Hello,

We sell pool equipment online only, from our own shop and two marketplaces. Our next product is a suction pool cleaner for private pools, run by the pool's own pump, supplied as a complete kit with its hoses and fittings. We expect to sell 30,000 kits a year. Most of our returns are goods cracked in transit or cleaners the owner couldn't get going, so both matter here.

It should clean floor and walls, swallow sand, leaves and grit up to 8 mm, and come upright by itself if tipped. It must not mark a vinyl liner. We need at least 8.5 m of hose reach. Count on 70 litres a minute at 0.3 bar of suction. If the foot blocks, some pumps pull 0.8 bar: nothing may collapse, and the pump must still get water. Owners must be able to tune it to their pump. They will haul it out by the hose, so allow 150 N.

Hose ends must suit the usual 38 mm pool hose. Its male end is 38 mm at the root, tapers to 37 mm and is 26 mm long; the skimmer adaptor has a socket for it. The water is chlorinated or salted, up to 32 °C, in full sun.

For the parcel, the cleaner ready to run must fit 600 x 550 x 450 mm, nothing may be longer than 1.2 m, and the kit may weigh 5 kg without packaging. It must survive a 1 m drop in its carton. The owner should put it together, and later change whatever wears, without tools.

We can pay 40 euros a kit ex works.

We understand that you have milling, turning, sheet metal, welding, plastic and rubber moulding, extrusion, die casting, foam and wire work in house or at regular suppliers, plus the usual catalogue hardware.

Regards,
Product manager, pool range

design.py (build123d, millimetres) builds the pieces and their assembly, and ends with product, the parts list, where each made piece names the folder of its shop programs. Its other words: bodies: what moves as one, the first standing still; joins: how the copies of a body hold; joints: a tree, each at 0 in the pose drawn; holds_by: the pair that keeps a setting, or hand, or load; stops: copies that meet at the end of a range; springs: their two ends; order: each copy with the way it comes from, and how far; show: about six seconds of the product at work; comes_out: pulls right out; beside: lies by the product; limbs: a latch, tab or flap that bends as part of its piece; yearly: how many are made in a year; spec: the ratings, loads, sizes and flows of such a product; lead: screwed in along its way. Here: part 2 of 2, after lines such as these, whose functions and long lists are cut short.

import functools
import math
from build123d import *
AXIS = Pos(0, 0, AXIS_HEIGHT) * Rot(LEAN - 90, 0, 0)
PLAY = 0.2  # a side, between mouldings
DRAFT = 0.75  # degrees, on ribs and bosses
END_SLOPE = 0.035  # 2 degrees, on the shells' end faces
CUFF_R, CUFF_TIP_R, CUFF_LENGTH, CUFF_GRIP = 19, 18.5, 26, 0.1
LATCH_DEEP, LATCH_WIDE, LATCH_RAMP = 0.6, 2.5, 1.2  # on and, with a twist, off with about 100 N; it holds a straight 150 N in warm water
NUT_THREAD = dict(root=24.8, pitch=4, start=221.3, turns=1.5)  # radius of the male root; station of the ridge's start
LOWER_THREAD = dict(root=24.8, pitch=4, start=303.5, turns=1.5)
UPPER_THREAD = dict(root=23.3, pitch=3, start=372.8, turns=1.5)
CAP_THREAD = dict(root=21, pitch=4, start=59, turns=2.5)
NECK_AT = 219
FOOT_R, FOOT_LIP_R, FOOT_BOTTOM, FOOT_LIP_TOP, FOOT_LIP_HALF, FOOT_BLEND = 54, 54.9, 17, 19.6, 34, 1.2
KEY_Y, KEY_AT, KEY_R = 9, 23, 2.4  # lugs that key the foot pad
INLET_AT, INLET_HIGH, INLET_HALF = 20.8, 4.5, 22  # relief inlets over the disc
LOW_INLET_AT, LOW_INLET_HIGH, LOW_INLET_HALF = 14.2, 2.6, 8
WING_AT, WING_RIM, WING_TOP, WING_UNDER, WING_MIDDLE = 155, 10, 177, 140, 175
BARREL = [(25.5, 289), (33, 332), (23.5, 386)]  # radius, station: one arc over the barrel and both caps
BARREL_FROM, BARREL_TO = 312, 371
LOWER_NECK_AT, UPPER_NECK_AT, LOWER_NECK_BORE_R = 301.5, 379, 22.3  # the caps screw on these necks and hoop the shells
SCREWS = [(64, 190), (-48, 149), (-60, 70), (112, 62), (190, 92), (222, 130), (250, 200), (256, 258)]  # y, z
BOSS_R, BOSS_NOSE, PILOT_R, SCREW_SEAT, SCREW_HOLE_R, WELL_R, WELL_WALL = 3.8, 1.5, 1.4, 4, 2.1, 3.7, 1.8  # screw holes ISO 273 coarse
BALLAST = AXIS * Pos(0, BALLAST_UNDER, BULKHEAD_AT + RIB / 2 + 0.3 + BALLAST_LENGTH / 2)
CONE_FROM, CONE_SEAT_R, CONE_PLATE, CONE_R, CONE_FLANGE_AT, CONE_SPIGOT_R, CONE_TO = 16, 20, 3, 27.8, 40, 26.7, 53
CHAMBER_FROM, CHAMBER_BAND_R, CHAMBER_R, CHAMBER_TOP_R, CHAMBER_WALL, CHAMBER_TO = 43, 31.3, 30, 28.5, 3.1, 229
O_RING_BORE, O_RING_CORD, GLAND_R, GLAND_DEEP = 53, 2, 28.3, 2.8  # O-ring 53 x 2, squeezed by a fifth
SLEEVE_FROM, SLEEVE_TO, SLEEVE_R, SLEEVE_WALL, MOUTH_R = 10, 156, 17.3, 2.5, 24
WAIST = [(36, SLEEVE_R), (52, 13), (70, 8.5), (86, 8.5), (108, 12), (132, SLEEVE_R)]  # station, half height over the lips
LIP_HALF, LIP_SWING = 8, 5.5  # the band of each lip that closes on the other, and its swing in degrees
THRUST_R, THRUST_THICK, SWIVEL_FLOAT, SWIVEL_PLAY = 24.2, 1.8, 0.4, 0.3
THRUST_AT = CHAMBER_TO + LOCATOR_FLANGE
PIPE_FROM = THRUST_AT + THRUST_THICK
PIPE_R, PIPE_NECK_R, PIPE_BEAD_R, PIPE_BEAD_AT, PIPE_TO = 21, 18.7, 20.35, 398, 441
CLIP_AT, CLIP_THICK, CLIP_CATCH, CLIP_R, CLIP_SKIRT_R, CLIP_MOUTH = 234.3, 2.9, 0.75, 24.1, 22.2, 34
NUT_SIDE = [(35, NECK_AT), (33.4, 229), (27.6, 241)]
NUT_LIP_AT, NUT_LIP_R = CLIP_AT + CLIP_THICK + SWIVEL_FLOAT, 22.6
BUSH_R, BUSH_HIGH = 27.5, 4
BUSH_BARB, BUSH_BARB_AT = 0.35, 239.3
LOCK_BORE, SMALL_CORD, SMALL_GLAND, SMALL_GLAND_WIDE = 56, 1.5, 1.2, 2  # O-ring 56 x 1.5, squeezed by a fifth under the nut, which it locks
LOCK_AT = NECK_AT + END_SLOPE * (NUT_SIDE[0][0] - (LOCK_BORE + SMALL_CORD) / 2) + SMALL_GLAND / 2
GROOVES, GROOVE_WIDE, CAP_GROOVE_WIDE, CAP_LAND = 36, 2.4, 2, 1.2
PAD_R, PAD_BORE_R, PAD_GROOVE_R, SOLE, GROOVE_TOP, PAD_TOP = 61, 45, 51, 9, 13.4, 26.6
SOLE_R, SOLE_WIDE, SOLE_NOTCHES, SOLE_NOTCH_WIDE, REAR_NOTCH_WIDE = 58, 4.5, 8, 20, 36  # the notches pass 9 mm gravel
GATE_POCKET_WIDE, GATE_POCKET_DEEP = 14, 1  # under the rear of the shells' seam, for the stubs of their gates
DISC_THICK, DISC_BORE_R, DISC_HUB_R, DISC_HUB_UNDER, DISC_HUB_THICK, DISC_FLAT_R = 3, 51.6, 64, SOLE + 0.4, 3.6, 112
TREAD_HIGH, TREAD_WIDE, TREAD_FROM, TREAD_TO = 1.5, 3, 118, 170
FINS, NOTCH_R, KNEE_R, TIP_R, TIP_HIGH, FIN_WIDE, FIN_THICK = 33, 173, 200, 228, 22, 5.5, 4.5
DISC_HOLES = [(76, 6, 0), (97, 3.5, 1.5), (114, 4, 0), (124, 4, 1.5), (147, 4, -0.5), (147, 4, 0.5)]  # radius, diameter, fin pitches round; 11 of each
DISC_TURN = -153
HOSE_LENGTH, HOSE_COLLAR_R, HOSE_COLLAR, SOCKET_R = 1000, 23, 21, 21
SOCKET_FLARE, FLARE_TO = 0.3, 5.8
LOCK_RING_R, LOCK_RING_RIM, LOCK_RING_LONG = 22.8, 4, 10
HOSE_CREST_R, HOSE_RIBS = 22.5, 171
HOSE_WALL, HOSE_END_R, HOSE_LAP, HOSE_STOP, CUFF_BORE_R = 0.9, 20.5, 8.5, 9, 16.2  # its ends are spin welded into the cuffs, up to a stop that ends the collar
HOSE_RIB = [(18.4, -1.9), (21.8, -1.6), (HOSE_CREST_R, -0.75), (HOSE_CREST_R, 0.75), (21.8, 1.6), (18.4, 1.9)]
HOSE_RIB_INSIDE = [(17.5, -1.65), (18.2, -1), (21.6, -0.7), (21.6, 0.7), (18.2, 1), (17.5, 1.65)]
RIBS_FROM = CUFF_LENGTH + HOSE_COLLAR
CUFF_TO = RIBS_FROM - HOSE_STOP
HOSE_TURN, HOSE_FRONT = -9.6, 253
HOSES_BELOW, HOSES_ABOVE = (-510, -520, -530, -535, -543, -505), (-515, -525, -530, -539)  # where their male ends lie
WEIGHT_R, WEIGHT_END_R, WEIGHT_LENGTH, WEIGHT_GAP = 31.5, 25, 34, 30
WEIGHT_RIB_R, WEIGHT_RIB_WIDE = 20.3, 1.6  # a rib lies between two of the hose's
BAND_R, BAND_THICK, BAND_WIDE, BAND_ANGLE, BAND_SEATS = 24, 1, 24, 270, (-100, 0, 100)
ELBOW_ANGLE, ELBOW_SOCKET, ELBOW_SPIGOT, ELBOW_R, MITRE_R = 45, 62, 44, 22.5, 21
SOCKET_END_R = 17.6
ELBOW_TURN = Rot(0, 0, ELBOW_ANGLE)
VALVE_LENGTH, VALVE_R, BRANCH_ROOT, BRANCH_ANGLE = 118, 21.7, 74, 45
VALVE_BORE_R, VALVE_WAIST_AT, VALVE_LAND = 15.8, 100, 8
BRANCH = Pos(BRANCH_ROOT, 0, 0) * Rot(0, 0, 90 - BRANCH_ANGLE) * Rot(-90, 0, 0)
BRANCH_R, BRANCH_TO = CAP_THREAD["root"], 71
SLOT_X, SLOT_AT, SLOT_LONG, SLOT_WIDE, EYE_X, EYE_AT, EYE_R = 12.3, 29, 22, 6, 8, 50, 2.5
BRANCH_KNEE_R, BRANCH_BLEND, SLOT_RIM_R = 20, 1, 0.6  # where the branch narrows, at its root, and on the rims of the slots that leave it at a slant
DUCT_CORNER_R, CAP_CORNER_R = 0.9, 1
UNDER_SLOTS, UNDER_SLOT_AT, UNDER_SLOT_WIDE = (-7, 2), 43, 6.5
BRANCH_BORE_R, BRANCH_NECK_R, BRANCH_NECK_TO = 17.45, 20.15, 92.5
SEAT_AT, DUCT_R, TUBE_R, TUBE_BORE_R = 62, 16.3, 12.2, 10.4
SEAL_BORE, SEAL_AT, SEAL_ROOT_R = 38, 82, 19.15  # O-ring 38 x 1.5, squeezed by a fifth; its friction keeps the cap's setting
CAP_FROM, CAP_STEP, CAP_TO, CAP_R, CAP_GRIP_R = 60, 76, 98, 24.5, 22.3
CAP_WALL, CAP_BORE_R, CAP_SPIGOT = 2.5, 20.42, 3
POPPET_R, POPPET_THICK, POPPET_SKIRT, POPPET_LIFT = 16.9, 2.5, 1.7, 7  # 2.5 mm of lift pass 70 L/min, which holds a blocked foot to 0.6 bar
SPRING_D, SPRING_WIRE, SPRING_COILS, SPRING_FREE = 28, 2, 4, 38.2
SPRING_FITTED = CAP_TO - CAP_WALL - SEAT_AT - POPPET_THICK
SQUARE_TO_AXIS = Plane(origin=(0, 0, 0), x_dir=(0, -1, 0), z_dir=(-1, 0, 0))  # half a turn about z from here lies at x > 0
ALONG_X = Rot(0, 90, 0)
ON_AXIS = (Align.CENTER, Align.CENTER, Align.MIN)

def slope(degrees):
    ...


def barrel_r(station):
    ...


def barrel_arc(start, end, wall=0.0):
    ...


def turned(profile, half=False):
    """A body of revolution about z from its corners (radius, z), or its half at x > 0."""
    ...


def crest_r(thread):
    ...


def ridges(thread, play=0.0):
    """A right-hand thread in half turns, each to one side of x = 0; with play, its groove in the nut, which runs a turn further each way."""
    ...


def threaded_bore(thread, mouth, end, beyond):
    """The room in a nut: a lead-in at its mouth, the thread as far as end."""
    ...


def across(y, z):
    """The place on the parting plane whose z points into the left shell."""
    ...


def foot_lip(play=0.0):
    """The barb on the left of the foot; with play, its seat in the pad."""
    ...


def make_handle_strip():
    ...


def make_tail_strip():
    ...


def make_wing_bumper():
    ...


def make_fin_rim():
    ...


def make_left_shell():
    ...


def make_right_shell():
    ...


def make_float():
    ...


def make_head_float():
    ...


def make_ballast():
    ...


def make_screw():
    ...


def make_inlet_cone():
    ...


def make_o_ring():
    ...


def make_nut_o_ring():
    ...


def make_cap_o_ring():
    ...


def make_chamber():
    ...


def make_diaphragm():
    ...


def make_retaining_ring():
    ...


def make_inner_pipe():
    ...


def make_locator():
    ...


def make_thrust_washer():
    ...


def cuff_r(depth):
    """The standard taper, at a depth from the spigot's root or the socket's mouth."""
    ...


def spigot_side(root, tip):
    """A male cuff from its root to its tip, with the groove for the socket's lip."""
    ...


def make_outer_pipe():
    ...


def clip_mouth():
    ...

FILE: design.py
def make_pipe_clip():
    bore, top, under = PIPE_R - CLIP_CATCH, CLIP_AT + CLIP_THICK, PIPE_FROM + 0.05
    with BuildPart() as clip:  # its skirt stands on the washer while the pipe is pushed through it
        with BuildSketch(Plane.XZ):
            Polygon((CLIP_SKIRT_R, under), (CLIP_R, under), (CLIP_R - 0.05, top), (PIPE_R + 0.1, top), (bore, top - 1), (bore, CLIP_AT), (CLIP_SKIRT_R - 0.05, CLIP_AT),
                    align=None)
        revolve(axis=Axis.Z)
        add(clip_mouth(), mode=Mode.SUBTRACT)
    return clip.part


def grooves(floor_r, start, end, wide):
    """A ring of grip grooves that run out toward end."""
    with BuildPart() as groove:
        with BuildSketch(Plane.XY.offset(start)):
            with Locations((floor_r + 5, 0)):
                Rectangle(10, wide)
        extrude(amount=abs(end - start), dir=(0, 0, math.copysign(1, end - start)), taper=-DRAFT)
    return [place * groove.part for place in PolarLocations(0, GROOVES).local_locations]


def nut(blank, bore):
    with BuildPart() as part:
        add(blank)
        add(bore, mode=Mode.SUBTRACT)
    return part.part


def hand_nut_forms():
    """The hand nut's outside and its bore."""
    top, gland_r, barb_room = NUT_SIDE[2][1], LOCK_BORE / 2 + 0.1, NUT_LIP_R + BUSH_BARB + PLAY
    with BuildPart() as blank:
        with BuildSketch(Plane.XZ):
            with BuildLine():
                ThreePointArc(NUT_SIDE)
                Polyline(NUT_SIDE[2], (0, top), (0, NECK_AT + END_SLOPE * NUT_SIDE[0][0]), NUT_SIDE[0])
            make_face()
            with Locations((gland_r, LOCK_AT + SMALL_GLAND / 2)):
                Rectangle(SMALL_GLAND_WIDE, 2 * SMALL_GLAND, align=(Align.MIN, Align.MAX), mode=Mode.SUBTRACT)
        revolve(axis=Axis.Z)
        add(grooves(crest_r(NUT_THREAD) + 2.6, NECK_AT + 2.6, top, GROOVE_WIDE), mode=Mode.SUBTRACT)
    lip = [(NUT_THREAD["root"] + 0.1, NUT_LIP_AT), (barb_room, NUT_LIP_AT), (barb_room, BUSH_BARB_AT), (NUT_LIP_R, BUSH_BARB_AT), (NUT_LIP_R - 0.02, top)]
    return blank.part, threaded_bore(NUT_THREAD, NECK_AT, THRUST_AT, lip)


def make_hand_nut():
    return nut(*hand_nut_forms())


def make_swivel_bush():
    seat, bore, sleeve_r, barb_r = NUT_SIDE[2][1], PIPE_R + SWIVEL_PLAY, NUT_LIP_R - 0.1, NUT_LIP_R + BUSH_BARB
    with BuildPart() as bush:
        with BuildSketch(Plane.XZ) as profile:
            Polygon((bore + 0.1, NUT_LIP_AT + 0.3), (sleeve_r, NUT_LIP_AT + 0.3), (barb_r, BUSH_BARB_AT - 0.3), (barb_r, BUSH_BARB_AT - 0.1),
                    (sleeve_r, BUSH_BARB_AT - 0.1), (sleeve_r, seat), (BUSH_R, seat), (BUSH_R - 0.1, seat + BUSH_HIGH), (bore, seat + BUSH_HIGH), align=None)
            fillet(profile.vertices().group_by(Axis.Y)[-1].sort_by(Axis.X)[-1], 1.8)
        revolve(axis=Axis.Z)
    return bush.part


def barrel_cap_forms(thread, seam, neck_end, end, mouth_r, floor_r):
    """The outside and the bore of a grooved ring nut on an end of the barrel. It clears the pipe, which can't unscrew it."""
    way = math.copysign(1, end - seam)
    side = barrel_arc(seam + way * CAP_LAND, end)
    with BuildPart() as blank:
        with BuildSketch(Plane.XZ):
            with BuildLine():
                ThreePointArc(side)
                Polyline(side[2], (0, end), (0, seam + way * END_SLOPE * barrel_r(seam)), (side[0][0], seam), side[0])
            make_face()
        revolve(axis=Axis.Z)
        add(grooves(floor_r, seam + way * 2, end, CAP_GROOVE_WIDE), mode=Mode.SUBTRACT)
    lip = [(thread["root"] + PLAY - 0.02, neck_end + way * 0.6), (mouth_r + 0.1, (neck_end + 2 * end) / 3 - way), (mouth_r, end)]
    return blank.part, threaded_bore(thread, seam, neck_end, lip)


def lower_cap_forms():
    return barrel_cap_forms(LOWER_THREAD, BARREL_FROM, LOWER_NECK_AT, BARREL[0][1], PIPE_R + 2, 27.8)


def upper_cap_forms():
    return barrel_cap_forms(UPPER_THREAD, BARREL_TO, UPPER_NECK_AT, BARREL[-1][1], PIPE_R + 0.6, 25.8)


def make_lower_cap():
    return nut(*lower_cap_forms())


def make_upper_cap():
    return nut(*upper_cap_forms())


# ---------------------------------------------------------------- foot pad and disc

def pad_inlets():
    with BuildPart() as windows:
        with BuildSketch(Plane.XZ.offset(PAD_BORE_R - 2)):
            with Locations((0, INLET_AT)):
                SlotOverall(2 * INLET_HALF, INLET_HIGH)
            with Locations((0, LOW_INLET_AT)):
                SlotOverall(2 * LOW_INLET_HALF, LOW_INLET_HIGH)
        extrude(amount=PAD_R - PAD_BORE_R + 6, taper=-0.55)
    return windows.part


def pad_notches():
    """The body's lugs lie in them, so that the pad can't turn."""
    with BuildPart() as notches:
        with BuildSketch(Plane.YZ) as mouths:
            with Locations([(y, KEY_AT - KEY_R - PLAY) for y in (-KEY_Y, KEY_Y)]):
                Trapezoid(2 * KEY_R + 1.2, PAD_TOP - KEY_AT + KEY_R + 1, 87, rotation=180, align=(Align.CENTER, Align.MAX))
            fillet(mouths.vertices().group_by(Axis.Y)[0], KEY_R - 0.3)
        extrude(amount=PAD_R + 1, both=True)
    return notches.part


def make_foot_pad():
    neck_r, ledge = FOOT_R + 0.1, FOOT_BOTTOM - 0.15
    with BuildPart() as pad:
        with BuildSketch(Plane.XZ):
            Polygon((SOLE_R - SOLE_WIDE, 0), (SOLE_R, 0), (SOLE_R + 1, SOLE - 4), (PAD_R + 1, SOLE - 1.5), (PAD_R + 1, SOLE), (PAD_GROOVE_R, SOLE), (PAD_GROOVE_R, GROOVE_TOP),
                    (PAD_R - 1.5, GROOVE_TOP), (PAD_R, GROOVE_TOP + 2), (PAD_R, PAD_TOP - 1), (PAD_R - 1, PAD_TOP - 0.5), (neck_r + 1.6, PAD_TOP - 0.5),
                    (neck_r + 0.12, PAD_TOP - 3), (neck_r, ledge), (PAD_BORE_R + 0.3, ledge), (PAD_BORE_R, SOLE),
                    (PAD_BORE_R + 0.5, SOLE - 1.5), (SOLE_R - SOLE_WIDE - 1, SOLE - 3), align=None)
        revolve(axis=Axis.Z)
        with BuildSketch():  # they let water and dirt in under the sole
            with PolarLocations(PAD_GROOVE_R + 2, SOLE_NOTCHES):
                Rectangle(24, SOLE_NOTCH_WIDE)
            with Locations((0, PAD_GROOVE_R + 1)):
                Rectangle(REAR_NOTCH_WIDE, 26)
        extrude(amount=SOLE, taper=5, mode=Mode.SUBTRACT)
        with BuildSketch(Plane.XY.offset(ledge)):
            Circle(neck_r)
            with Locations((0, neck_r)):
                Rectangle(GATE_POCKET_WIDE, neck_r, mode=Mode.INTERSECT)
        extrude(amount=-GATE_POCKET_DEEP, taper=5, mode=Mode.SUBTRACT)
        add([pad_notches(), pad_inlets(), foot_lip(0.1), foot_lip(0.1).mirror(Plane.YZ)], mode=Mode.SUBTRACT)
    return pad.part


def disc_underside():
    """From the hub down to the treads, along them, and up the curl of a fin."""
    with BuildLine() as line:
        Line((DISC_BORE_R, DISC_HUB_UNDER), (DISC_HUB_R, DISC_HUB_UNDER))
        Spline((DISC_HUB_R, DISC_HUB_UNDER), (DISC_FLAT_R, TREAD_HIGH), tangents=[(1, 0), (1, 0)])
        Line((DISC_FLAT_R, TREAD_HIGH), (KNEE_R - 10, TREAD_HIGH))
        TangentArc((KNEE_R - 10, TREAD_HIGH), (TIP_R + 1, TIP_HIGH - 2), tangent=(1, 0))
    return line.line


def disc_outline():
    """Pointed teeth with rounded notches between them; each runs out into a narrow fin."""
    with BuildSketch() as star:
        corners = []
        for k in range(FINS):
            turn = 360 / FINS * (k + 0.5)
            corners.append(Vector(NOTCH_R, 0).rotate(Axis.Z, 360 / FINS * k))
            corners += [Vector(r, side * FIN_WIDE / 2).rotate(Axis.Z, turn) for r, side in ((KNEE_R + 3, -1.2), (TIP_R, -0.8), (TIP_R, 0.8), (KNEE_R + 3, 1.2))]
        Polygon(*corners, align=None)
        fillet([v for v in star.vertices() if v.center().length < NOTCH_R + 1], 3)
        fillet([v for v in star.vertices() if v.center().length > TIP_R - 1], 1.8)
    return star.sketch


def make_disc():
    hub_top, skirt_top, under, outline = DISC_HUB_UNDER + DISC_HUB_THICK, TREAD_HIGH + DISC_THICK, disc_underside(), disc_outline()
    with BuildPart() as disc:
        with BuildSketch(Plane.XZ):
            with BuildLine():
                add(under)
                Polyline((DISC_BORE_R, DISC_HUB_UNDER), (DISC_BORE_R + 0.1, hub_top), (DISC_HUB_R - 2, hub_top), (DISC_HUB_R + 2, DISC_HUB_UNDER + DISC_THICK))
                Spline((DISC_HUB_R + 2, DISC_HUB_UNDER + DISC_THICK), (DISC_FLAT_R, skirt_top), tangents=[(1, 0), (1, 0)])
                Line((DISC_FLAT_R, skirt_top), (KNEE_R - 18, skirt_top))
                curl = TangentArc((KNEE_R - 18, skirt_top), (TIP_R - FIN_THICK + 0.5, TIP_HIGH), tangent=(1, 0))
                Polyline(curl @ 1, (TIP_R + 1, TIP_HIGH + 1), (TIP_R + 1, TIP_HIGH - 2))
            make_face()
        revolve(axis=Axis.Z)
        for radius, diameter, turn in DISC_HOLES:
            with PolarLocations(radius, FINS // 3, start_angle=turn * 360 / FINS):
                Cone(diameter / 2, diameter / 2 + 0.2, hub_top, align=ON_AXIS, mode=Mode.SUBTRACT)
        extrude(outline, amount=TIP_HIGH + 2, taper=DRAFT, mode=Mode.INTERSECT)
        with BuildSketch(Plane.XY.offset(TREAD_HIGH)):
            with PolarLocations((TREAD_FROM + TREAD_TO) / 2, FINS):
                SlotOverall(TREAD_TO - TREAD_FROM, TREAD_WIDE)
        extrude(amount=-TREAD_HIGH, taper=15)
    return disc.part


# ---------------------------------------------------------------- hoses and fittings

def hose_side(wall=0.0):
    """From one plain end over the ribs to the other; with wall, the inside."""
    pitch, rib = (HOSE_LENGTH - 2 * RIBS_FROM) / HOSE_RIBS, HOSE_RIB_INSIDE if wall else HOSE_RIB
    end = [(HOSE_END_R - 0.15 - wall, CUFF_TO - HOSE_LAP), (HOSE_END_R - wall, CUFF_TO + wall / 2), (HOSE_COLLAR_R - wall, CUFF_TO + 0.2 + wall),
           (HOSE_COLLAR_R - wall, RIBS_FROM - 1.3 - wall), *[(r, RIBS_FROM - pitch / 2 + z) for r, z in rib[-2:]]]
    return end + [(r, RIBS_FROM + (k + 0.5) * pitch + z) for k in range(HOSE_RIBS) for r, z in rib] + [(r, HOSE_LENGTH - z) for r, z in end[::-1]]


def make_hose():
    with BuildPart() as hose:
        with BuildSketch(Plane.XZ):
            Polygon(*hose_side(), *hose_side(HOSE_WALL)[::-1], align=None)
        revolve(axis=Axis.Z)
    return hose.part


def collar_side():
    """What both cuffs share: over the collar and back through the seat of the hose's end."""
    seat = CUFF_TO - HOSE_LAP
    return [(HOSE_COLLAR_R - 0.8, CUFF_LENGTH + 0.25), (HOSE_COLLAR_R, CUFF_LENGTH + 1), (HOSE_COLLAR_R, CUFF_TO), (HOSE_END_R + 0.5, CUFF_TO),
            (HOSE_END_R - 0.01, CUFF_TO - 0.6), (HOSE_END_R - 0.15, seat), (HOSE_END_R - HOSE_WALL, seat)]


def make_male_cuff():
    with BuildPart() as cuff:
        with BuildSketch(Plane.XZ):
            Polygon(*spigot_side(CUFF_LENGTH, 0)[::-1], *collar_side(), (CUFF_BORE_R - 0.25, CUFF_LENGTH + 1), (CUFF_BORE_R, 0), align=None)
        revolve(axis=Axis.Z)
    return cuff.part


def make_female_cuff():
    lip_r, ramp = CUFF_R - LATCH_DEEP + CUFF_GRIP, LATCH_WIDE + LATCH_RAMP - 0.4
    with BuildPart() as cuff:
        with BuildSketch(Plane.XZ):
            Polygon((SOCKET_R - 0.5, 0), (SOCKET_R + SOCKET_FLARE, 0.8), (SOCKET_R - 0.1, FLARE_TO), (SOCKET_R - 0.2, CUFF_LENGTH), *collar_side(),
                    (CUFF_TIP_R - CUFF_GRIP, CUFF_LENGTH),
                    (cuff_r(ramp) - CUFF_GRIP, ramp), (lip_r, LATCH_WIDE - PLAY), (lip_r, LATCH_WIDE - 0.8), (CUFF_R, 0), align=None)
        revolve(axis=Axis.Z)
    return cuff.part


def make_lock_ring():
    """It lies back at the socket's collar, where it leaves the lip free. Its front fits the flare, and its rim is for the fingers."""
    bore, front = SOCKET_R + 0.1, CUFF_LENGTH - LOCK_RING_LONG
    with BuildPart() as ring:
        with BuildSketch(Plane.XZ):
            Polygon((bore + 0.18, front), (LOCK_RING_R, front), (LOCK_RING_R - 0.05, front + LOCK_RING_RIM), (LOCK_RING_R - 0.6, front + LOCK_RING_RIM),
                    (LOCK_RING_R - 0.7, CUFF_LENGTH), (bore - 0.04, CUFF_LENGTH), (bore, front + 2.2), align=None)
        revolve(axis=Axis.Z)
    return ring.part


def make_weight_band():
    with BuildPart() as band:
        with BuildSketch(Plane.XZ.rotated((0, 0, 270 - BAND_ANGLE / 2))):
            with Locations((BAND_R, 0)):
                Rectangle(BAND_THICK, BAND_WIDE)
        revolve(axis=Axis.Z, revolution_arc=BAND_ANGLE)
    return band.part


def band_seats():
    """The marks of the lands on which the band sits in the mould"""
    inside, edge, end = BAND_R - BAND_THICK / 2, BAND_WIDE / 2, WEIGHT_LENGTH / 2 + 1
    with BuildPart() as land:
        add(turned([(WEIGHT_RIB_R, edge - 2), (inside, edge - 2), (inside, edge), (BAND_R - 0.1, edge), (BAND_R, end), (WEIGHT_RIB_R, end)]))
        with BuildSketch():
            with Locations((0, -BAND_R)):
                Rectangle(3, BAND_R)
        extrude(amount=end, taper=-DRAFT, mode=Mode.INTERSECT)
        mirror(about=Plane.XY)
    return [Rot(0, 0, turn) * land.part for turn in BAND_SEATS]


def weight_blank():
    """The hose weight with its band."""
    bore, half, rib_half = HOSE_CREST_R - 0.3, WEIGHT_LENGTH / 2, WEIGHT_RIB_WIDE / 2
    with BuildPart() as weight:
        with BuildSketch(Plane.XZ):
            with BuildLine():
                ThreePointArc((WEIGHT_END_R, -half), (WEIGHT_R, 0), (WEIGHT_END_R, half))
                Polyline((WEIGHT_END_R, half), (bore + 0.3, half), (bore, rib_half + 0.3), (WEIGHT_RIB_R, rib_half), (WEIGHT_RIB_R, -rib_half),
                         (bore, -rib_half - 0.3), (bore + 0.3, -half), (WEIGHT_END_R, -half))
            make_face()
        revolve(axis=Axis.Z)
        add([weight_gap(), *band_seats()], mode=Mode.SUBTRACT)
    return weight.part


def make_hose_weight():
    with BuildPart() as weight:
        add(weight_blank())
        add(make_weight_band(), mode=Mode.SUBTRACT)
    return weight.part


def weight_gap():
    """The mouth that clips over the hose, flared as a lead-in."""
    with BuildPart() as gap:
        with BuildSketch():
            Polygon((-WEIGHT_GAP / 2 + 3, 10), (WEIGHT_GAP / 2 - 3, 10), (WEIGHT_GAP / 2 + 7, WEIGHT_R + 2), (-WEIGHT_GAP / 2 - 7, WEIGHT_R + 2), align=None)
        extrude(amount=WEIGHT_LENGTH / 2 + 1, both=True, taper=-DRAFT)
    return gap.part


MITRE = Plane((0, 0, 0), z_dir=(1, slope(ELBOW_ANGLE / 2), 0))  # where the elbow's legs meet


def socket_side(mouth, way):
    """A fitting's female cuff, from its mouth inward."""
    return [(CUFF_R + 0.5, mouth), (CUFF_R - CUFF_GRIP, mouth + way * 0.6), (CUFF_TIP_R - CUFF_GRIP, mouth + way * CUFF_LENGTH)]


def elbow_leg(side, spigot):
    """A body of revolution on one leg of the elbow, from its corners (radius, distance from the bend), cut off at the mitre."""
    leg = ALONG_X * turned([(0, -MITRE_R), (side[0][0], -MITRE_R), *side, (0, side[-1][1])])
    return (ELBOW_TURN * leg).split(MITRE, Keep.TOP) if spigot else (Rot(0, 0, 180) * leg).split(MITRE, Keep.BOTTOM)


def elbow_bores():
    return [elbow_leg([(SOCKET_END_R, -MITRE_R / 2), *socket_side(ELBOW_SOCKET, -1)[::-1]], False),
            elbow_leg([(CUFF_BORE_R - 0.55, -MITRE_R / 2), (CUFF_BORE_R, ELBOW_SPIGOT)], True)]


def make_elbow():
    root = ELBOW_SPIGOT - CUFF_LENGTH
    with BuildPart() as elbow:
        add(elbow_leg([(MITRE_R, 16), (ELBOW_R, 19), (ELBOW_R, ELBOW_SOCKET)], False))
        add(elbow_leg([(MITRE_R, root - 2), (MITRE_R - 1, root), *spigot_side(root, ELBOW_SPIGOT)], True))
        add(elbow_bores(), mode=Mode.SUBTRACT)
    return elbow.part


def run_skin():
    return ALONG_X * turned([(0, 0), (VALVE_R, 0), (VALVE_R, VALVE_LAND), (CUFF_R, VALVE_LENGTH - CUFF_LENGTH), (CUFF_TIP_R, VALVE_LENGTH - 0.6),
                             (CUFF_TIP_R - 0.6, VALVE_LENGTH), (0, VALVE_LENGTH)])


def run_bore():
    return ALONG_X * turned([(0, 0), *socket_side(0, 1), (VALVE_BORE_R, VALVE_WAIST_AT), (VALVE_BORE_R + 0.25, VALVE_LENGTH), (0, VALVE_LENGTH)])


def branch_room():
    """The ring duct, which ends on the run's wall; the middle tube, which opens into the run; and the poppet's bore over their seats."""
    lean, wall, way_in = SEAT_AT * slope(0.55), BRANCH.inverse() * run_skin(), BRANCH.inverse() * run_bore()
    with BuildPart() as room:
        add(turned([(TUBE_R + lean, 0), (DUCT_R - lean, 0), (DUCT_R, SEAT_AT), (TUBE_R, SEAT_AT)]))
        add(wall, mode=Mode.SUBTRACT)
        fillet(room.edges(Select.NEW), DUCT_CORNER_R)
        add(turned([(0, 0), (TUBE_BORE_R - lean, 0), (TUBE_BORE_R, SEAT_AT), (BRANCH_BORE_R, SEAT_AT), (BRANCH_BORE_R + 0.3, BRANCH_NECK_TO - 0.5),
                    (BRANCH_BORE_R + 0.8, BRANCH_NECK_TO), (0, BRANCH_NECK_TO)]))
        add(way_in, mode=Mode.SUBTRACT)
    return BRANCH * room.part


def branch_slots():
    """The inlets of the ring duct."""
    with BuildPart() as slots:
        with BuildSketch(Plane.XZ.offset(3)):
            with Locations((SLOT_X, SLOT_AT)):
                SlotOverall(SLOT_LONG, SLOT_WIDE, rotation=90)
            with Locations((EYE_X, EYE_AT)):
                Circle(EYE_R)
        extrude(amount=BRANCH_R, taper=-DRAFT)
        with BuildSketch(Plane.XZ.offset(-3)):
            with Locations((SLOT_X, SLOT_AT)):
                SlotOverall(SLOT_LONG, SLOT_WIDE, rotation=90)
            with Locations([(x, UNDER_SLOT_AT) for x in UNDER_SLOTS]):
                SlotOverall(SLOT_LONG, UNDER_SLOT_WIDE, rotation=90)
        extrude(amount=-BRANCH_R, taper=-DRAFT)
        Cylinder(DUCT_R - 1, BRANCH_TO, align=ON_AXIS, mode=Mode.SUBTRACT)
    return BRANCH * slots.part


def on_slot_rim(edge):
    """Whether an edge lies round the mouth of one of the two slots at the branch's side."""
    x, y, station = (BRANCH.inverse() * Pos(edge @ 0.5)).position
    return x > SLOT_X - SLOT_WIDE and abs(station - SLOT_AT) < SLOT_LONG / 2 + 1 and math.hypot(x, y) > DUCT_R + 2


def valve_blank():
    """The outside of the run and the branch, without the thread."""
    gland_from, gland_to = SEAL_AT - SMALL_GLAND_WIDE / 2, SEAL_AT + SMALL_GLAND_WIDE / 2
    with BuildPart() as branch:
        with BuildSketch(SQUARE_TO_AXIS) as profile:
            Polygon((0, 0), (BRANCH_R - 4.5, 0), (BRANCH_R - 1.5, 16), (BRANCH_R, 56), (BRANCH_R, BRANCH_TO), (BRANCH_NECK_R, BRANCH_TO + 0.5),
                    (BRANCH_NECK_R, gland_from), (SEAL_ROOT_R, gland_from), (SEAL_ROOT_R, gland_to), (BRANCH_NECK_R, gland_to),
                    (BRANCH_NECK_R - 0.15, BRANCH_NECK_TO - CAP_CORNER_R), (BRANCH_NECK_R - CAP_CORNER_R, BRANCH_NECK_TO), (0, BRANCH_NECK_TO), align=None)
            fillet(profile.vertices().sort_by(Axis.Y)[2], BRANCH_KNEE_R)
        revolve(axis=Axis.Z)
    with BuildPart() as body:
        add(run_skin())
        add(BRANCH * branch.part)
        fillet(body.edges(Select.NEW), BRANCH_BLEND)
        add(branch_slots(), mode=Mode.SUBTRACT)
        fillet([edge for edge in body.edges(Select.NEW) if on_slot_rim(edge)], SLOT_RIM_R)
    return body.part


def branch_thread():
    return [BRANCH * Rot(0, 0, 90) * ridge for ridge in ridges(CAP_THREAD)]


def make_valve_body():
    with BuildPart() as body:
        add(valve_blank())
        add(run_bore(), mode=Mode.SUBTRACT)
        add(branch_room(), mode=Mode.SUBTRACT)
        add(branch_thread())
    return body.part

def valve_cap_forms():
    """The cap's outside, and its bore with the spigot that holds the spring."""
    top, spigot_r = CAP_TO - CAP_WALL, SPRING_D / 2 - SPRING_WIRE + 0.04
    with BuildPart() as blank:
        with BuildSketch(Plane.XZ) as profile:
            Polygon((0, CAP_FROM), (CAP_R, CAP_FROM), (CAP_R - 0.3, CAP_STEP), (CAP_GRIP_R, CAP_STEP + 1), (CAP_GRIP_R - 0.3, CAP_TO), (0, CAP_TO), align=None)
            fillet(profile.vertices().group_by(Axis.Y)[-1].sort_by(Axis.X)[-1], 2)
        revolve(axis=Axis.Z)
    inside = [(BRANCH_R + PLAY, CAP_STEP - 1.5), (CAP_BORE_R, CAP_STEP), (CAP_BORE_R - 0.19, top), (spigot_r, top), (spigot_r, top - CAP_SPIGOT + 0.8),
              (spigot_r - 0.6, top - CAP_SPIGOT), (spigot_r - 1.5, top - CAP_SPIGOT), (spigot_r - 1.6, top)]
    bore = threaded_bore(CAP_THREAD, CAP_FROM, CAP_STEP - 2.3, inside).rotate(Axis.Z, 90)
    return blank.part, bore.fillet(CAP_CORNER_R, bore.edges().group_by(Axis.Z)[-1].sort_by(SortBy.LENGTH)[-1:])


def make_valve_cap():
    return nut(*valve_cap_forms())


def make_poppet():
    """A ring that covers the duct; its ribbed skirt guides it, takes the spring and ends the lift on the cap."""
    plate, top, bore = SEAT_AT + POPPET_THICK, CAP_TO - CAP_WALL - POPPET_LIFT, SPRING_D / 2 + 0.3
    with BuildPart() as poppet:
        with BuildSketch(Plane.XZ):
            Polygon((TUBE_BORE_R, SEAT_AT), (POPPET_R, SEAT_AT), (POPPET_R, plate - 1), (bore + POPPET_SKIRT + 0.3, plate), (bore + POPPET_SKIRT, top),
                    (bore + 0.3, top), (bore, plate), (TUBE_BORE_R + 0.1, plate), align=None)
        revolve(axis=Axis.Z)
        with BuildSketch(Plane.XY.offset(SEAT_AT)):
            with PolarLocations(BRANCH_BORE_R - 0.25, 4):
                Rectangle(2, 2, align=(Align.MAX, Align.CENTER))
        extrude(amount=top - SEAT_AT - 1, taper=0.55)
    return poppet.part


def make_valve_spring():
    with BuildPart() as spring:
        Cylinder(SPRING_D / 2, SPRING_FITTED, align=ON_AXIS)
        Cylinder(SPRING_D / 2 - SPRING_WIRE, SPRING_FITTED, align=ON_AXIS, mode=Mode.SUBTRACT)
    return spring.part


# ---------------------------------------------------------------- the kit as it lies

def hose_place(start, row, height):
    return Rot(0, 0, HOSE_TURN) * Pos(start, HOSE_FRONT + 2 * HOSE_COLLAR_R * row, height) * ALONG_X * Rot(0, 0, 90)


HOSES = [hose_place(x, k, HOSE_COLLAR_R) for k, x in enumerate(HOSES_BELOW)]
HOSES += [hose_place(x, k + 0.5, HOSE_COLLAR_R * (1 + math.sqrt(3))) for k, x in enumerate(HOSES_ABOVE)]
WEIGHTS = [Pos(x, y, WEIGHT_LENGTH / 2) * Rot(0, 0, turn) for x, y, turn in ((-391, 143, -16), (-289, 124, -3))]
ELBOW = Pos(-426, 6, ELBOW_R) * Rot(0, 0, -114)
VALVE = Pos(-333, 52, VALVE_R) * Rot(0, 0, -95) * Rot(0, 1.55, 0) * Rot(4.8, 0, 0)
FLIPPED = Pos(0, 0, 2 * WING_AT) * Rot(0, 180, 0)
FAR_END = Pos(0, 0, HOSE_LENGTH) * Rot(0, 180, 0)

if __name__ == "__main__":
    screw, bumper, weight, band = make_screw(), make_wing_bumper(), make_hose_weight(), make_weight_band()
    hose, male_cuff, female_cuff, lock_ring = make_hose(), make_male_cuff(), make_female_cuff(), make_lock_ring()
    assembly = Compound(children=[
        Location() * make_right_shell(),  # Right shell-1
        Location() * make_left_shell(),  # Left shell-1
        *[across(y, z) * Pos(0, 0, SCREW_SEAT) * screw for y, z in SCREWS],  # Screw
        Location() * make_handle_strip(),  # Handle strip-1
        Location() * make_tail_strip(),  # Tail strip-1
        Location() * make_fin_rim(),  # Fin rim-1
        *[place * bumper for place in (Location(), FLIPPED)],  # Wing bumper
        Location() * make_float(),  # Float-1
        AXIS * make_head_float(),  # Head float-1
        BALLAST * make_ballast(),  # Ballast-1
        AXIS * make_inlet_cone(),  # Inlet cone-1
        AXIS * Pos(0, 0, CHAMBER_FROM + GLAND_DEEP / 2) * make_o_ring(),  # O-ring-1
        AXIS * make_chamber(),  # Chamber-1
        AXIS * make_diaphragm(),  # Diaphragm-1
        AXIS * make_retaining_ring(),  # Retaining ring-1
        AXIS * make_inner_pipe(),  # Inner pipe-1
        AXIS * make_locator(),  # Locator-1
        AXIS * make_thrust_washer(),  # Thrust washer-1
        AXIS * make_outer_pipe(),  # Outer pipe-1
        AXIS * make_pipe_clip(),  # Pipe clip-1
        AXIS * make_hand_nut(),  # Hand nut-1
        AXIS * Pos(0, 0, LOCK_AT) * make_nut_o_ring(),  # Nut O-ring-1
        AXIS * make_swivel_bush(),  # Swivel bush-1
        AXIS * make_lower_cap(),  # Lower cap-1
        AXIS * make_upper_cap(),  # Upper cap-1
        Location() * make_foot_pad(),  # Foot pad-1
        Rot(0, 0, DISC_TURN) * make_disc(),  # Disc-1
        *[place * hose for place in HOSES],  # Hose
        *[place * male_cuff for place in HOSES],  # Male cuff
        *[place * FAR_END * female_cuff for place in HOSES],  # Female cuff
        *[place * FAR_END * lock_ring for place in HOSES],  # Lock ring
        *[place * weight for place in WEIGHTS],  # Hose weight
        *[place * band for place in WEIGHTS],  # Weight band
        ELBOW * make_elbow(),  # Elbow-1
        VALVE * make_valve_body(),  # Valve body-1
        VALVE * BRANCH * Pos(0, 0, SEAT_AT + POPPET_THICK) * make_valve_spring(),  # Valve spring-1
        VALVE * BRANCH * Pos(0, 0, SEAL_AT) * make_cap_o_ring(),  # Cap O-ring-1
        VALVE * BRANCH * make_poppet(),  # Poppet-1
        VALVE * BRANCH * make_valve_cap(),  # Valve cap-1
    ])

BLUE, PALE, NAVY, WHITE, IVORY = "#68acfa plastic", "#bccbfc plastic", "#28408c plastic", "#e0e0dc plastic", "#f0ece8 plastic"
MADE = {name: (material, finish) for material, finish, names in (
    ("ASA", BLUE, ("Right shell", "Left shell", "Hand nut", "Lower cap", "Upper cap")),
    ("ASA", "#28263c plastic", ("Valve cap", "Lock ring")),
    ("TPU", PALE, ("Handle strip", "Tail strip", "Fin rim", "Wing bumper", "Disc")),
    ("TPU", "#7aa8f5 plastic", ("Foot pad",)),
    ("ABS", WHITE, ("Chamber", "Inner pipe")),
    ("ABS", NAVY, ("Inlet cone",)),
    ("acetal (POM)", NAVY, ("Retaining ring", "Locator", "Pipe clip")),
    ("acetal (POM)", WHITE, ("Thrust washer", "Poppet")),
    ("acetal (POM)", PALE, ("Swivel bush",)),
    ("copolyester", "#9cb2c0 plastic", ("Outer pipe",)),
    ("PVC", IVORY, ("Elbow",)),
    ("PVC", WHITE, ("Valve body",)),
    ("LDPE", "#4690f0 plastic", ("Hose", "Male cuff", "Female cuff")),
    ("silicone", "#e0b860 plastic", ("Diaphragm",)),
    ("rubber CR", "#c4cab8 plastic", ("Hose weight",)),
    ("stainless spring steel 301", "stainless steel", ("Weight band",)),
    ("foam", "white plastic", ("Float", "Head float")),  # rigid closed-cell polystyrene
    ("stainless steel 316", "stainless steel", ("Ballast", "Valve spring")),
) for name in names}


def point(place, x=0, y=0, z=0):
    return list((place * Pos(x, y, z)).position)


def way(place, x=0, y=0, z=1):
    return list((place * Pos(x, y, z)).position - place.position)


UP, DOWN, LEFT, RIGHT = way(AXIS), way(AXIS, z=-1), [1, 0, 0], [-1, 0, 0]
STEM = VALVE * BRANCH
SUCTION, DEAD_SUCTION = 0.3, 0.8  # bar: at work, and with the foot blocked and no regulator
CAP_HOME = -360 * (CAP_TO - CAP_WALL - BRANCH_NECK_TO) / CAP_THREAD["pitch"]
CAP_OFF = 360 * (BRANCH_TO - CAP_FROM) / CAP_THREAD["pitch"]
HOSE_COPIES, WEIGHT_COPIES = range(1, len(HOSES) + 1), range(1, len(WEIGHTS) + 1)
HOSE_PARTS = ("Hose", "Male cuff", "Female cuff")


def between_the_necks(rise, side=70):
    """The way out for a ring on the pipe's axis: along it, then sideways between the chamber and the barrel."""
    return [way(AXIS, z=rise), [side, 0, 0]]


def ring_nut(body, thread, off, holds_by):
    """The joint of a nut on the pipe's axis, which is drawn up by hand against its shoulder."""
    return {"name": body, "type": "screw", "on": "body", "moves": body, "at": point(AXIS, z=thread["start"]), "axis": off, "pitch": thread["pitch"],
            "range": [0, 360 * (thread["turns"] + 1)], "comes_out": True, "holds_by": holds_by}


product = {
    "name": "Suction pool cleaner kit",
    "yearly": 30000,
    "pieces": {
        **{name: {"folder": name.lower().replace(" ", "_"), "material": material, "finish": finish} for name, (material, finish) in MADE.items()},
        "Screw": {"bought": "TAPPING 3.5x13", "material": "stainless steel 316"},
        "O-ring": {"bought": f"ORING {O_RING_BORE}x{O_RING_CORD}", "material": "rubber EPDM"},
        "Nut O-ring": {"bought": f"ORING {LOCK_BORE}x{SMALL_CORD}", "material": "rubber EPDM"},
        "Cap O-ring": {"bought": f"ORING {SEAL_BORE}x{SMALL_CORD}", "material": "rubber EPDM"},
    },
    "bodies": {"body": ["Right shell-1"], "disc": ["Disc-1"], "swivel": ["Outer pipe-1", "Pipe clip-1"], "cap": ["Valve cap-1", "Valve spring-1"],
               "poppet": ["Poppet-1"], "nut": ["Hand nut-1", "Swivel bush-1"], "lower cap": ["Lower cap-1"], "upper cap": ["Upper cap-1"]},
    "joins": [
        ["Wing bumper-1", "Left shell-1", "snap"], ["Wing bumper-2", "Right shell-1", "snap"],
        ["Foot pad-1", "Right shell-1", "snap"], ["Foot pad-1", "Left shell-1", "snap"],
        ["Retaining ring-1", "Diaphragm-1", "snap"], ["Diaphragm-1", "Inner pipe-1", "press"], ["Diaphragm-1", "Inlet cone-1", "snap"],
        ["Inner pipe-1", "Locator-1", "snap"], ["Outer pipe-1", "Pipe clip-1", "snap"], ["Swivel bush-1", "Hand nut-1", "snap"],
        ["Cap O-ring-1", "Valve body-1", "snap"], ["Valve spring-1", "Valve cap-1", "press"],
        *[[f"Hose weight-{k}", f"Weight band-{k}", "overmould"] for k in WEIGHT_COPIES],
        *[[f"{cuff}-{k}", f"Hose-{k}", "weld"] for k in HOSE_COPIES for cuff in HOSE_PARTS[1:]],
        *[[f"Lock ring-{k}", f"Female cuff-{k}", "snap"] for k in HOSE_COPIES],
        *[[f"Hose-{len(HOSES_BELOW) + k}", f"Hose-{k + side}", "rests"] for k in range(1, len(HOSES_ABOVE) + 1) for side in (0, 1)],
    ],
    "joints": [
        {"name": "disc", "type": "hinge", "on": "body", "moves": "disc", "at": [0, 0, DISC_HUB_UNDER + DISC_HUB_THICK / 2], "axis": [0, 0, 1]},
        {"name": "swivel", "type": "hinge", "on": "body", "moves": "swivel", "at": point(AXIS, z=NUT_LIP_AT), "axis": UP},
        {"name": "setting", "type": "screw", "on": "body", "moves": "cap", "at": point(STEM, z=CAP_FROM), "axis": way(STEM), "pitch": CAP_THREAD["pitch"],
         "range": [CAP_HOME, CAP_OFF], "comes_out": True, "holds_by": ["Cap O-ring-1", "Valve cap-1"]},
        {"name": "relief", "type": "slide", "on": "body", "moves": "poppet", "at": point(STEM, z=SEAT_AT), "axis": way(STEM),
         "range": [0, POPPET_LIFT], "holds_by": "load"},
        ring_nut("nut", NUT_THREAD, UP, ["Nut O-ring-1", "Hand nut-1"]),
        ring_nut("lower cap", LOWER_THREAD, DOWN, ["Lower cap-1", "Right shell-1"]),
        ring_nut("upper cap", UPPER_THREAD, UP, ["Upper cap-1", "Right shell-1"]),
    ],
    "stops": [
        {"joint": "setting", "at": CAP_HOME, "between": ["Valve cap-1", "Valve body-1"]},
        {"joint": "relief", "at": 0, "between": ["Poppet-1", "Valve body-1"]},
        {"joint": "relief", "at": POPPET_LIFT, "between": ["Poppet-1", "Valve cap-1"]},
    ],
    "limbs": [
        {"name": name, "of": "Diaphragm-1", "box": [[-LIP_HALF, min(side, side * MOUTH_R), WAIST[0][0]], [LIP_HALF, max(side, side * MOUTH_R), WAIST[3][0]]],
         "at": [0, side * (SLEEVE_R - 2 * SLEEVE_WALL), WAIST[0][0]], "axis": [side, 0, 0], "range": [0, LIP_SWING]}
        for name, side in (("lower lip", 1), ("upper lip", -1))
    ],
    "springs": [{"copy": "Valve spring-1", "from": ["poppet", point(STEM, z=SEAT_AT + POPPET_THICK)], "to": ["cap", point(STEM, z=CAP_TO - CAP_WALL)]}],
    "beside": [*[f"{part}-{k}" for k in HOSE_COPIES for part in (*HOSE_PARTS, "Lock ring")], *[f"{part}-{k}" for k in WEIGHT_COPIES for part in ("Hose weight", "Weight band")],
               "Elbow-1", "Valve body-1", "Valve cap-1", "Cap O-ring-1", "Poppet-1", "Valve spring-1"],
    "order": [
        {"group": "sleeve", "steps": [{"put": ["Diaphragm-1"]}, {"put": ["Retaining ring-1"], "from": UP, "travel": 20},
                                      {"put": ["Inner pipe-1"], "from": UP, "travel": 25}]},
        {"group": "inlet", "steps": [{"put": ["Inlet cone-1"]}, {"put": ["O-ring-1"], "from": UP, "travel": 15}]},
        {"group": "nut", "steps": [{"put": ["Hand nut-1"]}, {"put": ["Swivel bush-1"], "from": UP, "travel": 10},
                                   {"put": ["Nut O-ring-1"], "from": DOWN, "travel": 5}]},
        {"group": "cassette", "steps": [{"put": ["Chamber-1"]}, {"put": ["@inlet"], "from": DOWN, "travel": 20}, {"put": ["Locator-1"], "from": UP, "travel": 15}]},
        {"group": "left half", "steps": [{"put": ["Left shell-1"]}, {"put": ["Wing bumper-1"], "from": LEFT, "travel": 45}]},
        {"put": ["Right shell-1"]},
        {"put": ["Wing bumper-2"], "from": RIGHT, "travel": 45},
        {"put": ["@cassette"], "from": LEFT, "travel": 50},
        {"put": ["Ballast-1", "Float-1", "Head float-1"], "from": LEFT, "travel": 35},
        {"put": ["Handle strip-1", "Tail strip-1", "Fin rim-1"], "from": LEFT, "travel": 20},
        {"put": ["@left half"], "from": LEFT, "travel": 50},
        {"put": [f"Screw-{k + 1}" for k in range(len(SCREWS))], "from": LEFT, "travel": 45},
        {"put": ["Upper cap-1"], "from": UP, "travel": 12, "lead": UPPER_THREAD["pitch"], "at": point(AXIS)},
        {"put": ["Lower cap-1"], "path": between_the_necks(-14), "lead": LOWER_THREAD["pitch"], "at": point(AXIS)},
        # From here on no tool is needed, and the owner takes the same steps back to reach the pipes and the diaphragm.
        {"put": ["Thrust washer-1"], "path": between_the_necks(12)},
        {"put": ["Pipe clip-1"], "path": between_the_necks(12)},
        {"put": ["@nut"], "path": between_the_necks(24), "lead": NUT_THREAD["pitch"], "at": point(AXIS)},
        {"put": ["@sleeve"], "from": DOWN, "travel": 450},
        {"put": ["Outer pipe-1"], "from": UP, "travel": 170},
        {"put": ["Foot pad-1"], "from": [0, 0, -1], "travel": 20},
        {"put": ["Disc-1"], "from": [0, 0, -1], "travel": 30},
        {"group": "cap", "steps": [{"put": ["Valve cap-1"]}, {"put": ["Valve spring-1"], "from": way(STEM, z=-1), "travel": 40}]},
        {"group": "regulator", "steps": [
            {"put": ["Valve body-1"]},
            {"put": ["Cap O-ring-1"], "from": way(STEM), "travel": 15},
            {"put": ["Poppet-1"], "from": way(STEM), "travel": 35},
            {"put": ["@cap"], "from": way(STEM), "travel": 36, "lead": CAP_THREAD["pitch"], "at": point(STEM)},
        ]},
        {"put": ["@regulator"], "from": [0, 0, 1], "travel": 60},
        {"put": ["Elbow-1"], "from": [0, 0, 1], "travel": 60},
        *[step for k in WEIGHT_COPIES for step in (
            {"group": f"weight {k}", "steps": [{"put": [f"Weight band-{k}"]}, {"put": [f"Hose weight-{k}"], "from": [0, 0, 1], "travel": 40}]},
            {"put": [f"@weight {k}"], "from": [0, 0, 1], "travel": 60})],
        *[step for k, place in zip(HOSE_COPIES, HOSES) for step in (
            {"group": f"section {k}", "steps": [{"put": [f"Hose-{k}"]}, {"put": [f"Male cuff-{k}"], "from": way(place, z=-1), "travel": 20},
                                                {"put": [f"Female cuff-{k}"], "from": way(place), "travel": 20},
                                                {"put": [f"Lock ring-{k}"], "from": way(place), "travel": 30}]},
            {"put": [f"@section {k}"], "from": way(place, z=-1), "travel": HOSE_LENGTH + 50})],
    ],
    "show": [
        {"move": {"setting": -180}, "seconds": 1},
        *[{"move": {"lower lip": LIP_SWING * shut, "upper lip": LIP_SWING * shut, "relief": POPPET_LIFT / 2 * shut, "disc": 20 * (k + 1), "swivel": -30 * (k + 1)},
           "seconds": 0.4, "steady": True} for k, shut in enumerate((1, 0) * 6)],
    ],
    # There is no motor, cable or board. The pool's pump draws water under the pad, through the diaphragm, the inner pipe, the spigot,
    # the hoses, the regulator's run and the elbow. Suction reaches the room round the diaphragm between the two pipes.
    "spec": {
        "grams": 4500,
        "loads": [{"in": "Chamber-1", "bar": DEAD_SUCTION},
                  {"on": "Outer pipe-1", "newtons": 150, "way": UP, "at": point(AXIS, y=CUFF_R - 1, z=PIPE_TO - CUFF_LENGTH / 2)}],  # hauled out by its hose
        "flows": [
            {"of": "water", "bar": SUCTION, "in": point(AXIS, z=CONE_FROM + CONE_PLATE), "out": point(AXIS, z=PIPE_TO - 5), "bore": 10},
            {"of": "water", "bar": SUCTION, "in": [0, 4 - PAD_R, INLET_AT], "out": point(AXIS, z=PIPE_TO - 5)},
            {"of": "water", "bar": SUCTION, "in": point(VALVE, x=5), "out": point(VALVE, x=VALVE_LENGTH - 5), "bore": 30},
            {"of": "water", "bar": SUCTION, "in": point(STEM, SLOT_X, -TUBE_R, SLOT_AT + SLOT_WIDE), "out": point(VALVE, x=VALVE_LENGTH - 5),
             "open": {"relief": POPPET_LIFT}, "shut": {"relief": 0}},
        ],
    },
}
